Hello,

We supply site and works laboratories with testing equipment. We need a reusable, take-apart mould in which one 150 mm concrete cube is cast for crushing tests. We expect to sell about 3,000 a year.

The cube has to satisfy IS 10086 and EN 12390-1. Opposite faces and the depth must be 150 ± 0.2 mm, and neighbouring sides must meet at 90 ± 0.5 degrees. The faces must be flat within 0.03 mm. Cement paste must not run out, so we want no joint of the cavity open by more than 0.05 mm.

The mould is filled in layers, then tamped by hand or shaken on a vibrating table, and the top is struck off level. Allow for a 500 N knock of the tamping bar on any side. It is wet, gritty and oily all its life, and is washed and oiled after every cube.

A technician opens it the next day, when the cube is still weak. The sides must come away without hammering. The floor must come free without anything being taken off it, because loose parts get lost in our wash troughs. One spanner should do the whole job. Assume that people will pull it to 30 N m wherever it fits.

One person carries the mould, so keep it under 18 kg empty. Its place on our tables and racks is 300 x 240 mm and 180 mm high, and it must stay within that while the floor is being released.

Regards

---

**What the brief asks of the structure**

Wet concrete hardly loads the mould. At 150 mm depth it presses with 2,400 x 9.81 x 0.15 = 3.5 kPa, or about 40 N on a side. The 500 N knock, the 30 N m spanner and the accuracy of the faces decide the sections. M10 threads at 30 N m pull about 15 kN dry and 20 kN oiled, so I size for 20 kN.

**1. Four loose walls, all alike**

A one-piece box needs taper to release the cube. Half a degree a side is 1.3 mm over the depth, far outside ± 0.2 mm. Two L-shaped halves would release it, but a grinding wheel cannot finish a sharp inside corner. Four separate walls leave every cavity face open to the grinder.

Two long and two short walls would need two patterns. Instead, each wall butts against its neighbour at one end and runs 30 mm past the cavity at the other, covering the next wall's end. The four form a pinwheel, from one casting made 12,000 times a year.

**2. A thin plate with deep edges**

Solid walls 30 mm thick would weigh 180 x 150 x 30 mm x 7.2 g/cm³ = 5.8 kg each. Four make 23 kg, over the limit before there is a floor. Plain 10 mm plates would be light, but their end faces have no room for an M10 bolt and dowels.

So the wall is a 10 mm plate with flanges along the top, the bottom and the butt end, reaching 30 mm from the inner face. A 500 N knock in mid-span gives 500 x 150 / 4 = 18,750 N mm. Without help from the flanges, the plate's section modulus is 150 x 10² / 6 = 2,500 mm³, so the stress is 7.5 MPa. The plate bends about 0.03 mm.

The material is grey cast iron, which takes this shape without welding, and so without weld distortion.

**3. Corners that repeat**

- The butt face sets the angle. Across its 30 mm width, 0.5 degrees is 0.26 mm, an easy limit for milling. On a 10 mm edge it would be 0.09 mm.
- Two 6 mm dowels at each corner, 82 mm apart, set the cavity width and level the rims. They are pressed into the butt face and slide in 6.05 mm sockets with about 0.045 mm play. The sockets go right through, so the dowels push old grout out.
- The dowels stand out only 4 mm, so a joint frees after a short prise. Two notches in each butt face, 14 mm long and 2.5 mm deep, take the flat blade at the other end of the spanner. Twisted, its 8 mm width opens a joint by up to 8 - 2.5 = 5.5 mm, more than the dowels need.
- One M10 x 40 carriage bolt draws each corner together. It lies in open 11 mm slots and leaves sideways after two turns of the nut. The slot holds its 10 mm square neck, so no second spanner is needed.

**4. A floor held by two clamps that stay on it**

Screws through the walls' feet into the floor would have to come out each time, and their holes would fill with grout. Two clamps, front and back, press on pads in the bottom flanges instead.

- Each toe covers 8 mm of its pad. Its slot lets it draw back 11 mm, which leaves 3 mm clear, and the box lifts straight off.
- Four dowels, pressed 6 mm into the base, two in front of the box and two behind, are its stops. They stand 1.5 mm clear of the flanges. The wall lies on these while its inner face is milled, so their reach holds within 0.5 mm and the box stays within 2 mm of centre. More than 3 mm off, one drawn-back toe would still overlap its pad. More than 4 mm off, the small washer under that clamp would land on the pad and the clamp could not seat. Sideways the pads are 6 mm wider than the toes on each side, so the eye is enough.
- A spring under the clamp is compressed from 18 to 10.4 mm and pushes with about 19 N. After two turns of the screw it has lifted the clamp 3 mm and still holds it up.
- The heel bears about 10 mm behind the screw and the toe 17 mm in front, so the toe gets 10/27 = 37% of the pull. At 15 kN that is 5.6 kN a clamp. With friction of 0.1 on oiled faces, two clamps resist 1.1 kN of sideways push, twice the knock.
- The bridge is 10 mm thick, with 21.5 mm of width left beside the slot. At 20 kN it sees 7.4 kN x 17 mm / 358 mm³ = 351 MPa. With the box 2 mm off centre, a clamp left 6 mm short of home, its toe barely on the pad, and rocked onto its heel's outer edge sees 20 kN x 19/34 x 15 mm / 358 mm³ = 468 MPa. Cold-drawn C45, with a proof stress of 410 MPa, would yield there, so the clamps are 42CrMo4, quenched and tempered to yield at 650 MPa or more.

**5. A floor thick enough for its threads**

The base is mild steel S235, 254 x 202 x 12 mm, with tapered ears for the clamps. An M10 x 35 screw enters it by 11 mm and ends 1 mm above the table. In a 10 mm plate the same screw would stick out below. At 20 kN, 10 mm of full thread sees 20 kN / (π x 10 x 10 x 0.75) mm² = 85 MPa in shear, against 0.58 x 235 = 136 MPa.

**6. Sealing without a gasket**

Raised lands, 15 mm wide, run along the top and bottom of each wall. The lower ones seal on the base and the upper ones form the strike-off rim. At the rim and the floor only these strips and the undersides of the clamp pads are milled; the painted flanges lie about 2 mm back. Flat faces and a film of oil hold the paste.

**Making the pieces**

- **Wall:** green-sand cast without cores and stress-relieved. The pattern is pulled square to the plate, which asks for 2 degrees of draft, generous fillets and up to 3 mm of stock on machined faces. With the wall lying on its flanges, the inner face, lands and sockets are machined in one set-up; 0.2 mm is left on the lower lands and the pad's underside, to be ground off in the bolted-up box. The butt face is then milled with the wall located from its sockets, so the cast tail does not affect the cavity. The inner face is ground and the outside painted.
- **Base:** laser-cut from 15 mm plate, faced on both sides, drilled, reamed for the dowels, tapped, ground on top, blackened and oiled.
- **Clamp:** sawn from bright flat bar, stepped and slotted in one set-up, quenched and tempered, tumbled and painted.
- **Clamp spring:** coiled from 1.1 mm stainless wire with closed ends.
- **Bought:** dowels, carriage bolts, nuts, screws and washers, all standard. Nuts and clamp screws are both 16 mm across flats.
- **Spanner:** one comes with each mould, a bought 16 mm single-ended spanner with its plain end ground to a blade 8 mm wide and 2 mm thick. The model leaves it out.

**Assembly**

1. Press two dowels to the floor of their holes in each wall, and four in the base.
2. Join the walls into two L-shaped pairs, each with its bolt, washer and nut, then ease the pairs together.
3. Slip in the other two bolts with washers and nuts, and tighten all four evenly with the rims down on a surface plate.
4. Grind the lower lands together until the depth is 150 mm, number the walls as a set and wash the box.
5. Set the box on the base between the four dowels, and centre it sideways by eye.
6. On each ear stack spring, small washer, clamp, washer and screw, and tighten.
7. Gauge width, depth and squareness; oil.

**Check against the brief**

| Target | Verdict |
|---|---|
| IS 10086 and EN 12390-1 | To be tested on the finished mould and its cubes |
| Faces 150 ± 0.2 mm apart | To be tested; I estimate ± 0.17 mm at worst |
| Depth 150 ± 0.2 mm | To be tested; drawn at 150 mm, the lower lands ground down to it in the bolted-up box |
| 90 ± 0.5 degrees | To be tested; needs the butt face true within 0.26 mm |
| Flat within 0.03 mm | To be tested; rests on grinding and stress relief |
| Joints 0.05 mm at most | Not assured, so counted as missed: see below |
| 500 N knock | Met: 7.5 MPa in the plate and at most 49 behind the bolt heads, against 100 for the weakest standard grey iron; 1.1 kN against sliding with the clamp screws at 30 N m |
| 30 N m on the spanner | Met on every nut and screw, with the clamps' toes on their pads: 351 MPa in the clamp, or 468 at worst, against 650; 20 kN / 58 mm² = 345 MPa in the corner bolts and clamp screws, about 540 with all 30 N m as twist, against a yield of 640 in class 8.8, which the screws' order must still name. Not shown with a toe off its pad, and missed on the spanner's blade; see below |
| One spanner | Missed in part: the 16 mm jaw of the spanner that we supply fits every nut and screw, and its blade fits the notches, but the blade bends at 30 N m; see below |
| Floor freed with nothing taken off | Met: two screws slackened, clamps drawn back; with the box 2 mm off centre, the toes still clear it by 3 - 2 = 1 mm |
| Sides off without hammering | To be tested on day-old cubes |
| Under 18 kg | Met: 15 to 16 kg |
| 300 x 240 x 180 mm | Met: 254 x 212 x 162 mm, and 272 mm long with the clamps back |
| 3,000 a year | Processes chosen for it; not costed |
| Wet, grit and daily washing | To be tested; only oil guards the bare iron and blackened steel, and wear of the dowels and sockets is not worked out |

**Weak spots**

- The clamps press on two walls only. The other two are held down through the corners, where half the dowels' play, about 0.02 mm, and some 0.05 mm of scatter between set-ups can add up to more than 0.05 mm. Tightening on a surface plate and gauging each box limits this. So the lower lands of the four bolted-up walls are ground together, from 0.2 mm of stock left for it so that the depth holds. That removes the scatter, but at each closing the walls can still shift by the dowels' whole play, 0.045 mm, which leaves only 0.005 mm for grinding error and wear, so the joints still count as missed. Before release the dowels need less play, which the model does not have yet; clamps like these on the other two walls would pass the 240 mm limit. The walls must stay together as a numbered set, and the joints be gauged again after repeated opening.
- The spanner's blade does not stand the full pull. Used as a lever at 30 N m, it sees 30,000 N mm / (8 x 2² / 6) mm³, about 5,600 MPa, and bends. A thicker blade needs deeper notches, which the model does not have. How thick it must be, and whether the flange behind such notches bears the prising, has to be worked out.
- The walls part as two L-shaped pairs; a single wall cannot be peeled off first. On the base they part only sideways, at the front left and rear right corners. At the other two the stops end the opening at about 3 mm, short of the dowels' 4 mm, so the box must be lifted off first.
- Tightened with its toe off the pad, a clamp tips and bends its screw. Whether the screw stands that has to be worked out, or the toe given a rest on the base.
- Only friction holds the corner nuts and the clamp screws on a vibrating table. They must be tried there, and get locking washers if they creep.
- The corner bolts come off with their washers and nuts, and can be lost in the wash trough. They need a tether, which isn't drawn.
- Behind the bolt heads the wall is 6 mm thick. If a strip only 8 mm wide took the whole knock across the 19 mm recess, it would see 500 x 19 / 4 / (8 x 6² / 6) = 49 MPa.

design.py (build123d, millimetres) builds the pieces and their assembly, and ends with product, the parts list, where each made piece names the folder of its shop programs. Its other words: bodies: what moves as one, the first standing still; joins: how the copies of a body hold; joints: a tree, each at 0 in the pose drawn; after: joints that move first; holds_by: the pair that keeps a setting, or hand, or load; loose: taken away before the rest moves; followers: pushed along until they touch; springs: their two ends; order: each copy with the way it comes from, and how far; show: about six seconds of the product at work; comes_out: pulls right out; carries: the load of its use; yearly: how many are made in a year; spec: the ratings, loads, sizes and flows of such a product.

FILE: design.py
"""Four-part cast iron mould for 150 mm concrete test cubes, clamped to a base plate."""
from build123d import *


CUBE = 150  # cavity to IS 10086 and EN 12390-1
HALF = CUBE / 2
DRAFT = 2

# Wall: origin in the middle of the inner face, x from the butt end to the tail, y up, z outward
STOCK = 3  # machining stock
PLATE = 10
REACH = 30  # of the flanges from the inner face, and of the tail past the cavity
TAIL = HALF + REACH
CORNER_R, BLEND_R, EDGE_R, ROOT_R = 10, 10, 1.5, 2
LAND_W, LAND_H, LAND_R = 15, 1.5, 6  # raised lands: the strike-off rim, and the seal on the base
BRIM_EDGE, BRIM_ROOT = 12, 16  # underside of the brim, below the rim
FOOT_EDGE, FOOT_ROOT = 9.5, 13  # top of the bottom flange, above the base
UPRIGHT_EDGE, UPRIGHT_ROOT = 12, 13  # inside of the upright flange, from the butt face
PAD_W, PAD_H, PAD_REACH = 44, 12, 24  # seat for a clamp's toe
PAD_CUT, PAD_R, PAD_FLOOR = 54, 4.5, PLATE + 0.5  # the cut across the pad has round corners and clears the plate
NOTCH_L, NOTCH_DEPTH = 14, 2.5  # prising notches in the butt face
NOTCH_FLOOR = 22  # from the inner face
BOLT_AT = 19  # from the inner face
SLOT_W = 11  # keeps the square neck of a DIN 603 M10 bolt from turning
NECK_AT = PLATE + SLOT_W / 2  # centre of the slot's end in the upright flange
SEAT_AT, SEAT_D, SEAT_L = 11, 26, 8  # recess for the bolt's head
DOWEL_AT, DOWEL_PITCH = 16, 82
DOWEL_D, DOWEL_L, DOWEL_OUT = 6, 14, 4  # ISO 8734 m6 pin; it stands out little, so that a corner frees at the first prise
PRESS_D, PRESS_DEPTH = DOWEL_D - 0.01, DOWEL_L - DOWEL_OUT  # the dowel is pressed home on the floor of its hole
SOCKET_D = DOWEL_D + 0.05  # slides on the neighbour's dowels; open to the outside, so that they push the grout out

# Base plate
BASE_W, BASE_L, BASE_R = 202, 254, 5
BASE_T = 12
SIDE_L, EAR_W = 188, 44  # the rear ear repeats the front one
SCREW_AT = 112
STOP_X, STOP_GAP, STOP_OUT = 40, 1.5, 8  # dowels in front of and behind the box, which keep it near the centre
STOP_Y = HALF + REACH + STOP_GAP + DOWEL_D / 2

# Clamp: origin on the base under its screw, toe toward +y
CLAMP_W, CLAMP_H, CLAMP_R = 32, 22, 5
HEEL_AT, HEEL_T, TOE_AT = 13, 6, 21
CLAMP_SLOT, CLAMP_TRAVEL = 10.5, 11  # screw slot, so long that the toe draws clear of the pad; its end lies just past the washer
SPRING_SEAT = 19  # flat seat for the lower washer, cut into the fillet

# Lifting spring round the screw, as on the cleats of IS 10086: it holds the slackened clamp level between two washers
SPRING_D, SPRING_WIRE, SPRING_COILS, SPRING_FREE = 13, 1.1, 3, 18
LOWER_D, LOWER_T = 18, 1.6  # ISO 7092 washer: it keeps the spring out of the slot
SPRING_L = PAD_H - LOWER_T

# Bought parts
THREAD, PITCH = 10, 1.5
BOLT_L, BOLT_THREAD, BOLT_SHANK, BOLT_NECK = 40, 26, 9, 6
DOME_D, DOME_H = 24, 5
HEX_AF, NUT_H, HEAD_H, SCREW_L = 16, 8.4, 6.4, 35
WASHER_D, WASHER_BORE, WASHER_T = 22, 10.5, 1.6
UPPER_D, UPPER_T = 21, 2  # washer under the clamp screw's head
DOWEL_OVER, DOWEL_LEAD, DOWEL_TAPER = 0.005, 1.2, 15  # m6 oversize, and the lead at both ends

UP = (Align.CENTER, Align.CENTER, Align.MIN)
DOWN = (Align.CENTER, Align.CENTER, Align.MAX)


def between(x0, x1, y0, y1):
    """Sketches a rectangle by its edges."""
    Polygon((x0, y0), (x1, y0), (x1, y1), (x0, y1), align=None)


def wall_casting():
    """The wall as it leaves the sand, parted at the inner face."""
    butt, rim = -HALF - STOCK, HALF + STOCK
    with BuildPart() as wall:
        with BuildSketch(Plane.XY.offset(-STOCK)):
            between(butt, TAIL, LAND_H - HALF, HALF - LAND_H)
        extrude(amount=STOCK + REACH, taper=DRAFT)
        fillet(wall.faces().sort_by(Axis.Z)[-1].edges().sort_by(Axis.X)[-1], CORNER_R)
        fillet(wall.faces().sort_by(Axis.Z)[-1].edges().filter_by(Axis.X), EDGE_R)

        # Hollow between the three flanges, open at the tail
        with BuildPart(mode=Mode.SUBTRACT) as hollow:
            with BuildSketch(Plane.XY.offset(PLATE)):
                between(UPRIGHT_ROOT - HALF, CUBE, FOOT_ROOT - HALF, HALF - BRIM_ROOT)
            with BuildSketch(Plane.XY.offset(REACH)):
                between(UPRIGHT_EDGE - HALF, CUBE, FOOT_EDGE - HALF, HALF - BRIM_EDGE)
            loft()
            mouth, end = hollow.faces().sort_by(Axis.Z)[-1], hollow.faces().sort_by(Axis.X)[-1]
            fillet(hollow.edges() - mouth.edges() - end.edges(), BLEND_R)
        fillet(wall.faces().filter_by(Plane.XY).sort_by(Axis.Z)[1].edges().sort_by(Axis.X)[-1], EDGE_R)

        # Lands
        with BuildPart() as lands:
            with BuildSketch(Plane.XY.offset(-STOCK)):
                between(butt, HALF + LAND_W, HALF - FOOT_EDGE, rim)
            extrude(amount=STOCK + LAND_W, taper=DRAFT)
            fillet(lands.faces().sort_by(Axis.Z)[-1].edges().sort_by(Axis.X)[-1], LAND_R)
            mirror(about=Plane.XZ)
        fillet([edge for edge in wall.edges(Select.LAST) if edge.center().Z > 1 - STOCK and edge.is_interior], ROOT_R)

        # Clamp pad, set back from the edge of the bottom flange
        with BuildSketch(Plane.XY.offset(PAD_REACH)) as pad:
            between(-PAD_W / 2, PAD_W / 2, STOCK / 2 - rim, PAD_H + STOCK / 2 - HALF)
        extrude(amount=REACH, taper=-DRAFT, mode=Mode.SUBTRACT)
        extrude(pad.sketch, amount=-PAD_REACH - STOCK, taper=-DRAFT)

        # Prising notches
        with BuildSketch(Plane.XY.offset(NOTCH_FLOOR)):
            with Locations((NOTCH_DEPTH - HALF, 0)), GridLocations(0, DOWEL_PITCH, 1, 2):
                Trapezoid(NOTCH_L + 2 * STOCK, NOTCH_DEPTH + STOCK, 45, rotation=-90, align=(Align.CENTER, Align.MAX))
        extrude(amount=REACH, taper=-DRAFT, mode=Mode.SUBTRACT)

        # Dimple that clears the bolt's head
        with BuildPart(mode=Mode.SUBTRACT):
            with Locations((SEAT_AT + SEAT_L - HALF, 0, BOLT_AT)):
                Sphere(SEAT_D / 2)
            split(bisect_by=Plane.YZ.rotated((0, -DRAFT, 0)).offset(SEAT_AT + SEAT_L - HALF))
    return wall.part


def make_wall():
    butt = Plane.YZ.offset(-HALF)
    with BuildPart() as wall:
        add(wall_casting())

        # Inner face, butt face and both lands
        with BuildSketch():
            between(-HALF, CUBE, -HALF, HALF)
        extrude(amount=CUBE, mode=Mode.INTERSECT)

        # Top of the clamp pad
        with BuildSketch(Plane.XY.offset(PAD_FLOOR)):
            with Locations((0, PAD_H - HALF)):
                RectangleRounded(PAD_CUT, PAD_CUT, PAD_R, align=(Align.CENTER, Align.MIN))
        extrude(amount=REACH, mode=Mode.SUBTRACT)

        # Bolt slots in the tail and the upright flange, and the seat of the bolt's head
        with BuildSketch():
            SlotCenterPoint((TAIL, 0), (HALF + BOLT_AT, 0), SLOT_W)
        extrude(amount=REACH, mode=Mode.SUBTRACT)
        with BuildSketch(butt):
            SlotCenterPoint((0, REACH), (0, NECK_AT), SLOT_W)
        extrude(amount=SEAT_AT, mode=Mode.SUBTRACT)
        with BuildSketch(butt.offset(SEAT_AT)):
            SlotCenterPoint((0, REACH), (0, BOLT_AT), SEAT_D)
        extrude(amount=SEAT_L, mode=Mode.SUBTRACT)

        # Sockets through the tail, and the dowels' holes in the butt face
        with Locations((HALF + DOWEL_AT, 0, PLATE)), GridLocations(0, DOWEL_PITCH, 1, 2):
            Hole(SOCKET_D / 2)
        with BuildSketch(butt):
            with Locations((0, DOWEL_AT)), GridLocations(DOWEL_PITCH, 0, 2, 1):
                Circle(PRESS_D / 2)
        extrude(amount=PRESS_DEPTH, mode=Mode.SUBTRACT)
    return wall.part


def make_base_plate():
    front = [(-BASE_W / 2, -SIDE_L / 2), (-EAR_W / 2, -BASE_L / 2), (EAR_W / 2, -BASE_L / 2), (BASE_W / 2, -SIDE_L / 2)]
    with BuildPart() as base:
        with BuildSketch() as outline:
            Polygon(front + [(-x, -y) for x, y in front], align=None)
            fillet(outline.vertices(), BASE_R)
        extrude(amount=BASE_T)
        with GridLocations(0, 2 * SCREW_AT, 1, 2):
            Hole(THREAD / 2)  # tapped M10
        with Locations((0, 0, BASE_T)), GridLocations(2 * STOP_X, 2 * STOP_Y, 2, 2):
            Cylinder(PRESS_D / 2, DOWEL_L - STOP_OUT, align=DOWN, mode=Mode.SUBTRACT)
    return base.part


def make_clamp():
    with BuildPart() as clamp:
        with BuildSketch():
            between(-CLAMP_W / 2, CLAMP_W / 2, -HEEL_AT, TOE_AT)
        extrude(amount=CLAMP_H)

        # Underside of the toe, and the lower washer's seat
        with BuildSketch(Plane.YZ) as step:
            between(HEEL_T - HEEL_AT, CLAMP_W, -CLAMP_H, PAD_H)
            fillet(step.vertices(), CLAMP_R)
        extrude(amount=CLAMP_W, both=True, mode=Mode.SUBTRACT)
        Cylinder(SPRING_SEAT / 2, PAD_H, align=UP, mode=Mode.SUBTRACT)

        # Screw slot
        with BuildSketch():
            SlotCenterPoint((0, CLAMP_TRAVEL / 2), (0, 0), CLAMP_SLOT)
        extrude(amount=CLAMP_H, mode=Mode.SUBTRACT)
    return clamp.part


def make_clamp_spring():
    with BuildPart() as spring:
        Cylinder(SPRING_D / 2, SPRING_L, align=UP)
        Hole(SPRING_D / 2 - SPRING_WIRE)
    return spring.part


def make_corner_bolt():
    dome = (DOME_D**2 / 4 + DOME_H**2) / (2 * DOME_H)
    with BuildPart() as bolt:
        with Locations((0, 0, DOME_H - dome)):
            Sphere(dome)
        split(bisect_by=Plane.XY)
        Box(THREAD, THREAD, BOLT_NECK, align=DOWN)
        Cylinder(BOLT_SHANK / 2, BOLT_L, align=DOWN)
        with Locations((0, 0, -BOLT_L)):
            Cylinder(THREAD / 2, BOLT_THREAD, align=UP)
        chamfer(bolt.edges().sort_by(Axis.Z)[0], 0.6 * PITCH)
    return bolt.part


def hexagon(height):
    """A nut's or a screw head's hexagon, with chamfered corners."""
    with BuildPart() as blank:
        Cylinder(0.58 * HEX_AF, height, align=UP)
        chamfer(blank.edges().filter_by(GeomType.CIRCLE), 0.07 * HEX_AF)
        with BuildSketch():
            RegularPolygon(HEX_AF / 2, 6, major_radius=False)
        extrude(amount=height, mode=Mode.INTERSECT)
    return blank.part


def make_corner_nut():
    with BuildPart() as nut:
        add(hexagon(NUT_H))
        Hole(THREAD / 2)
    return nut.part


def make_clamp_screw():
    with BuildPart() as screw:
        add(hexagon(HEAD_H))
        Cylinder(THREAD / 2, SCREW_L, align=DOWN)
        chamfer(screw.edges().sort_by(Axis.Z)[0], 0.4 * PITCH)
    return screw.part


def make_washer(diameter, thickness):
    with BuildPart() as washer:
        Cylinder(diameter / 2, thickness, align=UP)
        Hole(WASHER_BORE / 2)
    return washer.part


def make_dowel():
    with BuildPart() as dowel:
        Cylinder((DOWEL_D + DOWEL_OVER) / 2, DOWEL_L, align=UP)
        chamfer(dowel.edges().filter_by(GeomType.CIRCLE), DOWEL_LEAD, angle=DOWEL_TAPER, reference=dowel.faces().filter_by(GeomType.CYLINDER)[0])
    return dowel.part


# The walls form a pinwheel: front, right, back, left. Each tail covers the next wall's butt end.
WALLS = [Rot(0, 0, 90 * k) * Pos(0, -HALF, BASE_T + HALF) * Rot(90, 0, 0) for k in range(4)]
CORNERS = [place * Pos(HALF + BOLT_AT, 0, 0) for place in WALLS]
DOWELS = [place * Pos(-HALF - DOWEL_OUT, side * DOWEL_PITCH / 2, DOWEL_AT) * Rot(0, 90, 0) for place in WALLS for side in (-1, 1)]
CLAMPS = [Rot(0, 0, 180 * k) * Pos(0, -SCREW_AT, BASE_T) for k in range(2)]  # the rear one repeats the front one
STOPS = [Pos(x, y, BASE_T + STOP_OUT - DOWEL_L) for x in (-STOP_X, STOP_X) for y in (-STOP_Y, STOP_Y)]

if __name__ == "__main__":
    wall, clamp, spring, dowel = make_wall(), make_clamp(), make_clamp_spring(), make_dowel()
    bolt, nut, screw = make_corner_bolt(), make_corner_nut(), make_clamp_screw()
    washer, upper, lower = make_washer(WASHER_D, WASHER_T), make_washer(UPPER_D, UPPER_T), make_washer(LOWER_D, LOWER_T)
    assembly = Compound(children=[
        Pos(0, 0, 0) * make_base_plate(),  # Base plate-1
        *[place * wall for place in WALLS],  # Wall
        *[place * dowel for place in DOWELS + STOPS],  # Dowel
        *[place * Pos(0, 0, -SEAT_AT) * Rot(180, 0, 0) * bolt for place in CORNERS],  # Corner bolt
        *[place * Pos(0, 0, PLATE) * washer for place in CORNERS],  # Corner washer
        *[place * Pos(0, 0, PLATE + WASHER_T) * Rot(0, 0, 30) * nut for place in CORNERS],  # Corner nut
        *[place * spring for place in CLAMPS],  # Clamp spring
        *[place * Pos(0, 0, SPRING_L) * lower for place in CLAMPS],  # Lower washer
        *[place * clamp for place in CLAMPS],  # Clamp
        *[place * Pos(0, 0, CLAMP_H) * upper for place in CLAMPS],  # Clamp washer
        *[place * Pos(0, 0, CLAMP_H + UPPER_T) * screw for place in CLAMPS],  # Clamp screw
    ])

BLUE = "#6cacc2 paint"
ALONG = {1: [1, 0, 0], 2: [0, 1, 0], 3: [-1, 0, 0], 4: [0, -1, 0]}  # each wall, toward its tail
OUT = {1: [0, -1, 0], 2: [1, 0, 0], 3: [0, 1, 0], 4: [-1, 0, 0]}  # and away from the cavity
SIDES = {1: 1, 2: 3}  # the wall that each clamp holds
IN_BASE = [f"Dowel-{len(DOWELS) + n}" for n in (1, 2, 3, 4)]  # the box's stops
SLACK = 720  # two turns free a bolt or a clamp
NUT_OFF = 360 * (BOLT_L - SEAT_AT - PLATE - WASHER_T) / PITCH
SCREW_OFF = 360 * BASE_T / PITCH
BOLT_OFF, WALL_OFF = 30, 20  # clear of slots and dowels; from there the hand takes them away
SCREWS_SLACK = {f"screw {n}": SLACK for n in SIDES}
CLAMPS_BACK = {f"clamp {n}": CLAMP_TRAVEL for n in SIDES}
UNCLAMPED = SCREWS_SLACK | CLAMPS_BACK
APART = {"lift": CUBE, "halves": WALL_OFF}  # a half is split into its walls off the base


def unbolted(*corners):
    return {f"nut {n}": SLACK for n in corners} | {f"bolt {n}": BOLT_OFF for n in corners}


def bolting(n):
    return [{"put": [f"Corner {part}-{n}"], "from": way, "travel": BOLT_OFF} for part, way in (("bolt", ALONG[n]), ("washer", OUT[n]), ("nut", OUT[n]))]


def parting(name, on, moves, corner, axis, after):
    """Two walls drawn apart along the dowels of their corner."""
    return {"name": name, "type": "slide", "on": f"wall {on}", "moves": f"wall {moves}", "at": DOWELS[2 * (corner % 4)].position,
            "axis": axis, "range": [0, WALL_OFF], "comes_out": True, "after": UNCLAMPED | after}


product = {
    "name": "150 mm concrete cube mould",
    "yearly": 3000,
    "pieces": {
        "Base plate": {"folder": "base_plate", "material": "mild steel S235", "finish": "blackened steel"},
        "Wall": {"folder": "wall", "material": "cast iron", "finish": BLUE},  # cavity, lands and joint faces are bare, oiled iron
        "Clamp": {"folder": "clamp", "material": "steel 42CrMo4", "finish": BLUE},  # quenched and tempered, yields at 650 MPa or more
        "Clamp spring": {"folder": "clamp_spring", "material": "stainless steel 304", "finish": "stainless steel"},
        "Dowel": {"bought": "hardened dowel pin 6 m6 x 14, steel, ISO 8734", "material": "hardened steel, 60 HRC", "finish": "ground steel", "grams": 3.1},
        "Corner bolt": {"bought": "carriage bolt M10 x 40, DIN 603, class 8.8, zinc plated", "material": "zinc steel", "finish": BLUE, "grams": 31,
                        "threads": [{"male": True, "d": THREAD, "pitch": PITCH, "from": [0, 0, -BOLT_L], "to": [0, 0, BOLT_THREAD - BOLT_L]}]},
        "Corner washer": {"bought": "plain washer M10, 22 x 1.6, JIS B 1256", "material": "steel", "finish": BLUE, "grams": 3.7},
        "Corner nut": {"bought": "ISO4032 M10", "finish": BLUE},
        "Lower washer": {"bought": "small plain washer M10, 18 x 1.6, ISO 7092", "material": "steel", "finish": "blackened steel", "grams": 2.1},
        "Clamp washer": {"bought": "plain washer M10, 21 x 2, BS 4320 form A", "material": "steel", "finish": "blackened steel", "grams": 4.1},
        "Clamp screw": {"bought": "ISO4017 M10x35", "finish": "blackened steel"},
    },
    "bodies": {  # the corner washers are loose, and go with their bolts here
        "base": ["Base plate-1", *IN_BASE],
        **{f"wall {n}": [f"Wall-{n}", f"Dowel-{2 * n - 1}", f"Dowel-{2 * n}"] for n in OUT},
        **{f"bolt {n}": [f"Corner bolt-{n}", f"Corner washer-{n}"] for n in OUT},
        **{f"nut {n}": [f"Corner nut-{n}"] for n in OUT},
        **{f"clamp {n}": [f"Clamp-{n}"] for n in SIDES},
        **{f"washers {n}": [f"Clamp washer-{n}", f"Lower washer-{n}"] for n in SIDES},
        **{f"screw {n}": [f"Clamp screw-{n}"] for n in SIDES},
    },
    "joins": [[f"Dowel-{2 * n - k}", f"Wall-{n}", "press"] for n in OUT for k in (1, 0)] + [[stop, "Base plate-1", "press"] for stop in IN_BASE],
    "joints": [
        *[{"name": f"screw {n}", "type": "screw", "on": "base", "moves": f"screw {n}", "at": CLAMPS[n - 1].position, "axis": [0, 0, 1],
           "pitch": PITCH, "range": [0, SCREW_OFF], "comes_out": True} for n in SIDES],
        # As the screw is slackened, the spring lifts the clamp after its head; the clamp then slides between its washers
        *[{"name": f"rise {n}", "type": "slide", "on": "base", "moves": f"washers {n}", "at": CLAMPS[n - 1].position, "axis": [0, 0, 1],
           "range": [0, SPRING_FREE - SPRING_L]} for n in SIDES],
        *[{"name": f"clamp {n}", "type": "slide", "on": f"washers {n}", "moves": f"clamp {n}", "at": CLAMPS[n - 1].position, "axis": OUT[side],
           "range": [0, CLAMP_TRAVEL], "after": {f"screw {n}": SLACK}, "holds_by": [f"Clamp washer-{n}", f"Clamp-{n}"]} for n, side in SIDES.items()],
        # The box lies loose only when unclamped; it may be lifted off whole, or opened sideways where it stands
        {"name": "lift", "type": "slide", "on": "base", "moves": "wall 4", "at": [0, 0, BASE_T], "axis": [0, 0, 1],
         "range": [0, CUBE], "loose": True, "after": UNCLAMPED},
        *[{"name": f"bolt {n}", "type": "slide", "on": f"wall {n}", "moves": f"bolt {n}", "at": CORNERS[n - 1].position, "axis": ALONG[n],
           "range": [0, BOLT_OFF], "comes_out": True, "after": {f"nut {n}": SLACK}, "holds_by": [f"Corner washer-{n}", f"Wall-{n}"]} for n in OUT],
        *[{"name": f"nut {n}", "type": "screw", "on": f"bolt {n}", "moves": f"nut {n}", "at": CORNERS[n - 1].position, "axis": OUT[n],
           "pitch": PITCH, "range": [0, NUT_OFF], "comes_out": True} for n in OUT],
        parting("halves", 4, 1, 4, ALONG[1], unbolted(2, 4)),
        parting("right wall", 1, 2, 1, ALONG[2], unbolted(1, 2, 4) | APART),
        parting("back wall", 4, 3, 3, OUT[3], unbolted(2, 3, 4) | APART),
    ],
    "followers": [{"joint": f"rise {n}", "between": [f"Clamp washer-{n}", f"Clamp screw-{n}"], "toward": 1} for n in SIDES],
    "springs": [{"copy": f"Clamp spring-{n}", "from": ["base", CLAMPS[n - 1].position],
                 "to": [f"washers {n}", (CLAMPS[n - 1] * Pos(0, 0, SPRING_L)).position]} for n in SIDES],
    "order": [
        *[{"group": f"wall {n}", "steps": [{"put": [f"Wall-{n}"]}, {"put": [f"Dowel-{2 * n - 1}", f"Dowel-{2 * n}"], "from": [-v for v in ALONG[n]], "travel": 20}]} for n in OUT],
        *[{"group": f"half {n}", "steps": [{"put": [f"@wall {n}"]}, {"put": [f"@wall {n + 1}"], "from": ALONG[n + 1], "travel": 20}, *bolting(n)]} for n in (1, 3)],
        {"group": "box", "steps": [{"put": ["@half 3"]}, {"put": ["@half 1"], "from": ALONG[1], "travel": 200}, *bolting(2), *bolting(4)]},
        {"put": ["Base plate-1"]},
        {"put": IN_BASE, "from": [0, 0, 1], "travel": 20},
        {"put": ["@box"], "from": [0, 0, 1], "travel": 40},
        *[{"put": [f"{part}-{n}"], "path": [[0, 0, 40], [40 * v for v in OUT[side]]]}
          for part in ("Clamp spring", "Lower washer", "Clamp", "Clamp washer", "Clamp screw") for n, side in SIDES.items()],
    ],
    "carries": [{"on": ["Base plate-1"], "newtons": 80}],  # 8.1 kg of wet concrete
    "spec": {"grams": 15000, "loads": [
        *[{"on": f"Wall-{n}", "newtons": 500, "way": OUT[n]} for n in OUT],  # a knock of the tamping bar; wet concrete gives only 40
        *[{"joint": joint, "newton_metres": 30} for joint in ("screw 1", "nut 1")],  # a full pull on the spanner
    ]},

    "show": [
        {"move": SCREWS_SLACK | {"nut 2": SLACK, "nut 4": SLACK}, "seconds": 1.2},
        {"move": CLAMPS_BACK | {"bolt 2": BOLT_OFF, "bolt 4": BOLT_OFF}, "seconds": 0.8},
        {"move": {"halves": WALL_OFF}, "seconds": 1.2},
        {"move": {"halves": 0}, "seconds": 1.2},
        {"move": {"clamp 1": 0, "clamp 2": 0, "bolt 2": 0, "bolt 4": 0}, "seconds": 0.8},
        {"move": {"screw 1": 0, "screw 2": 0, "nut 2": 0, "nut 4": 0}, "seconds": 1.2},
    ],
}
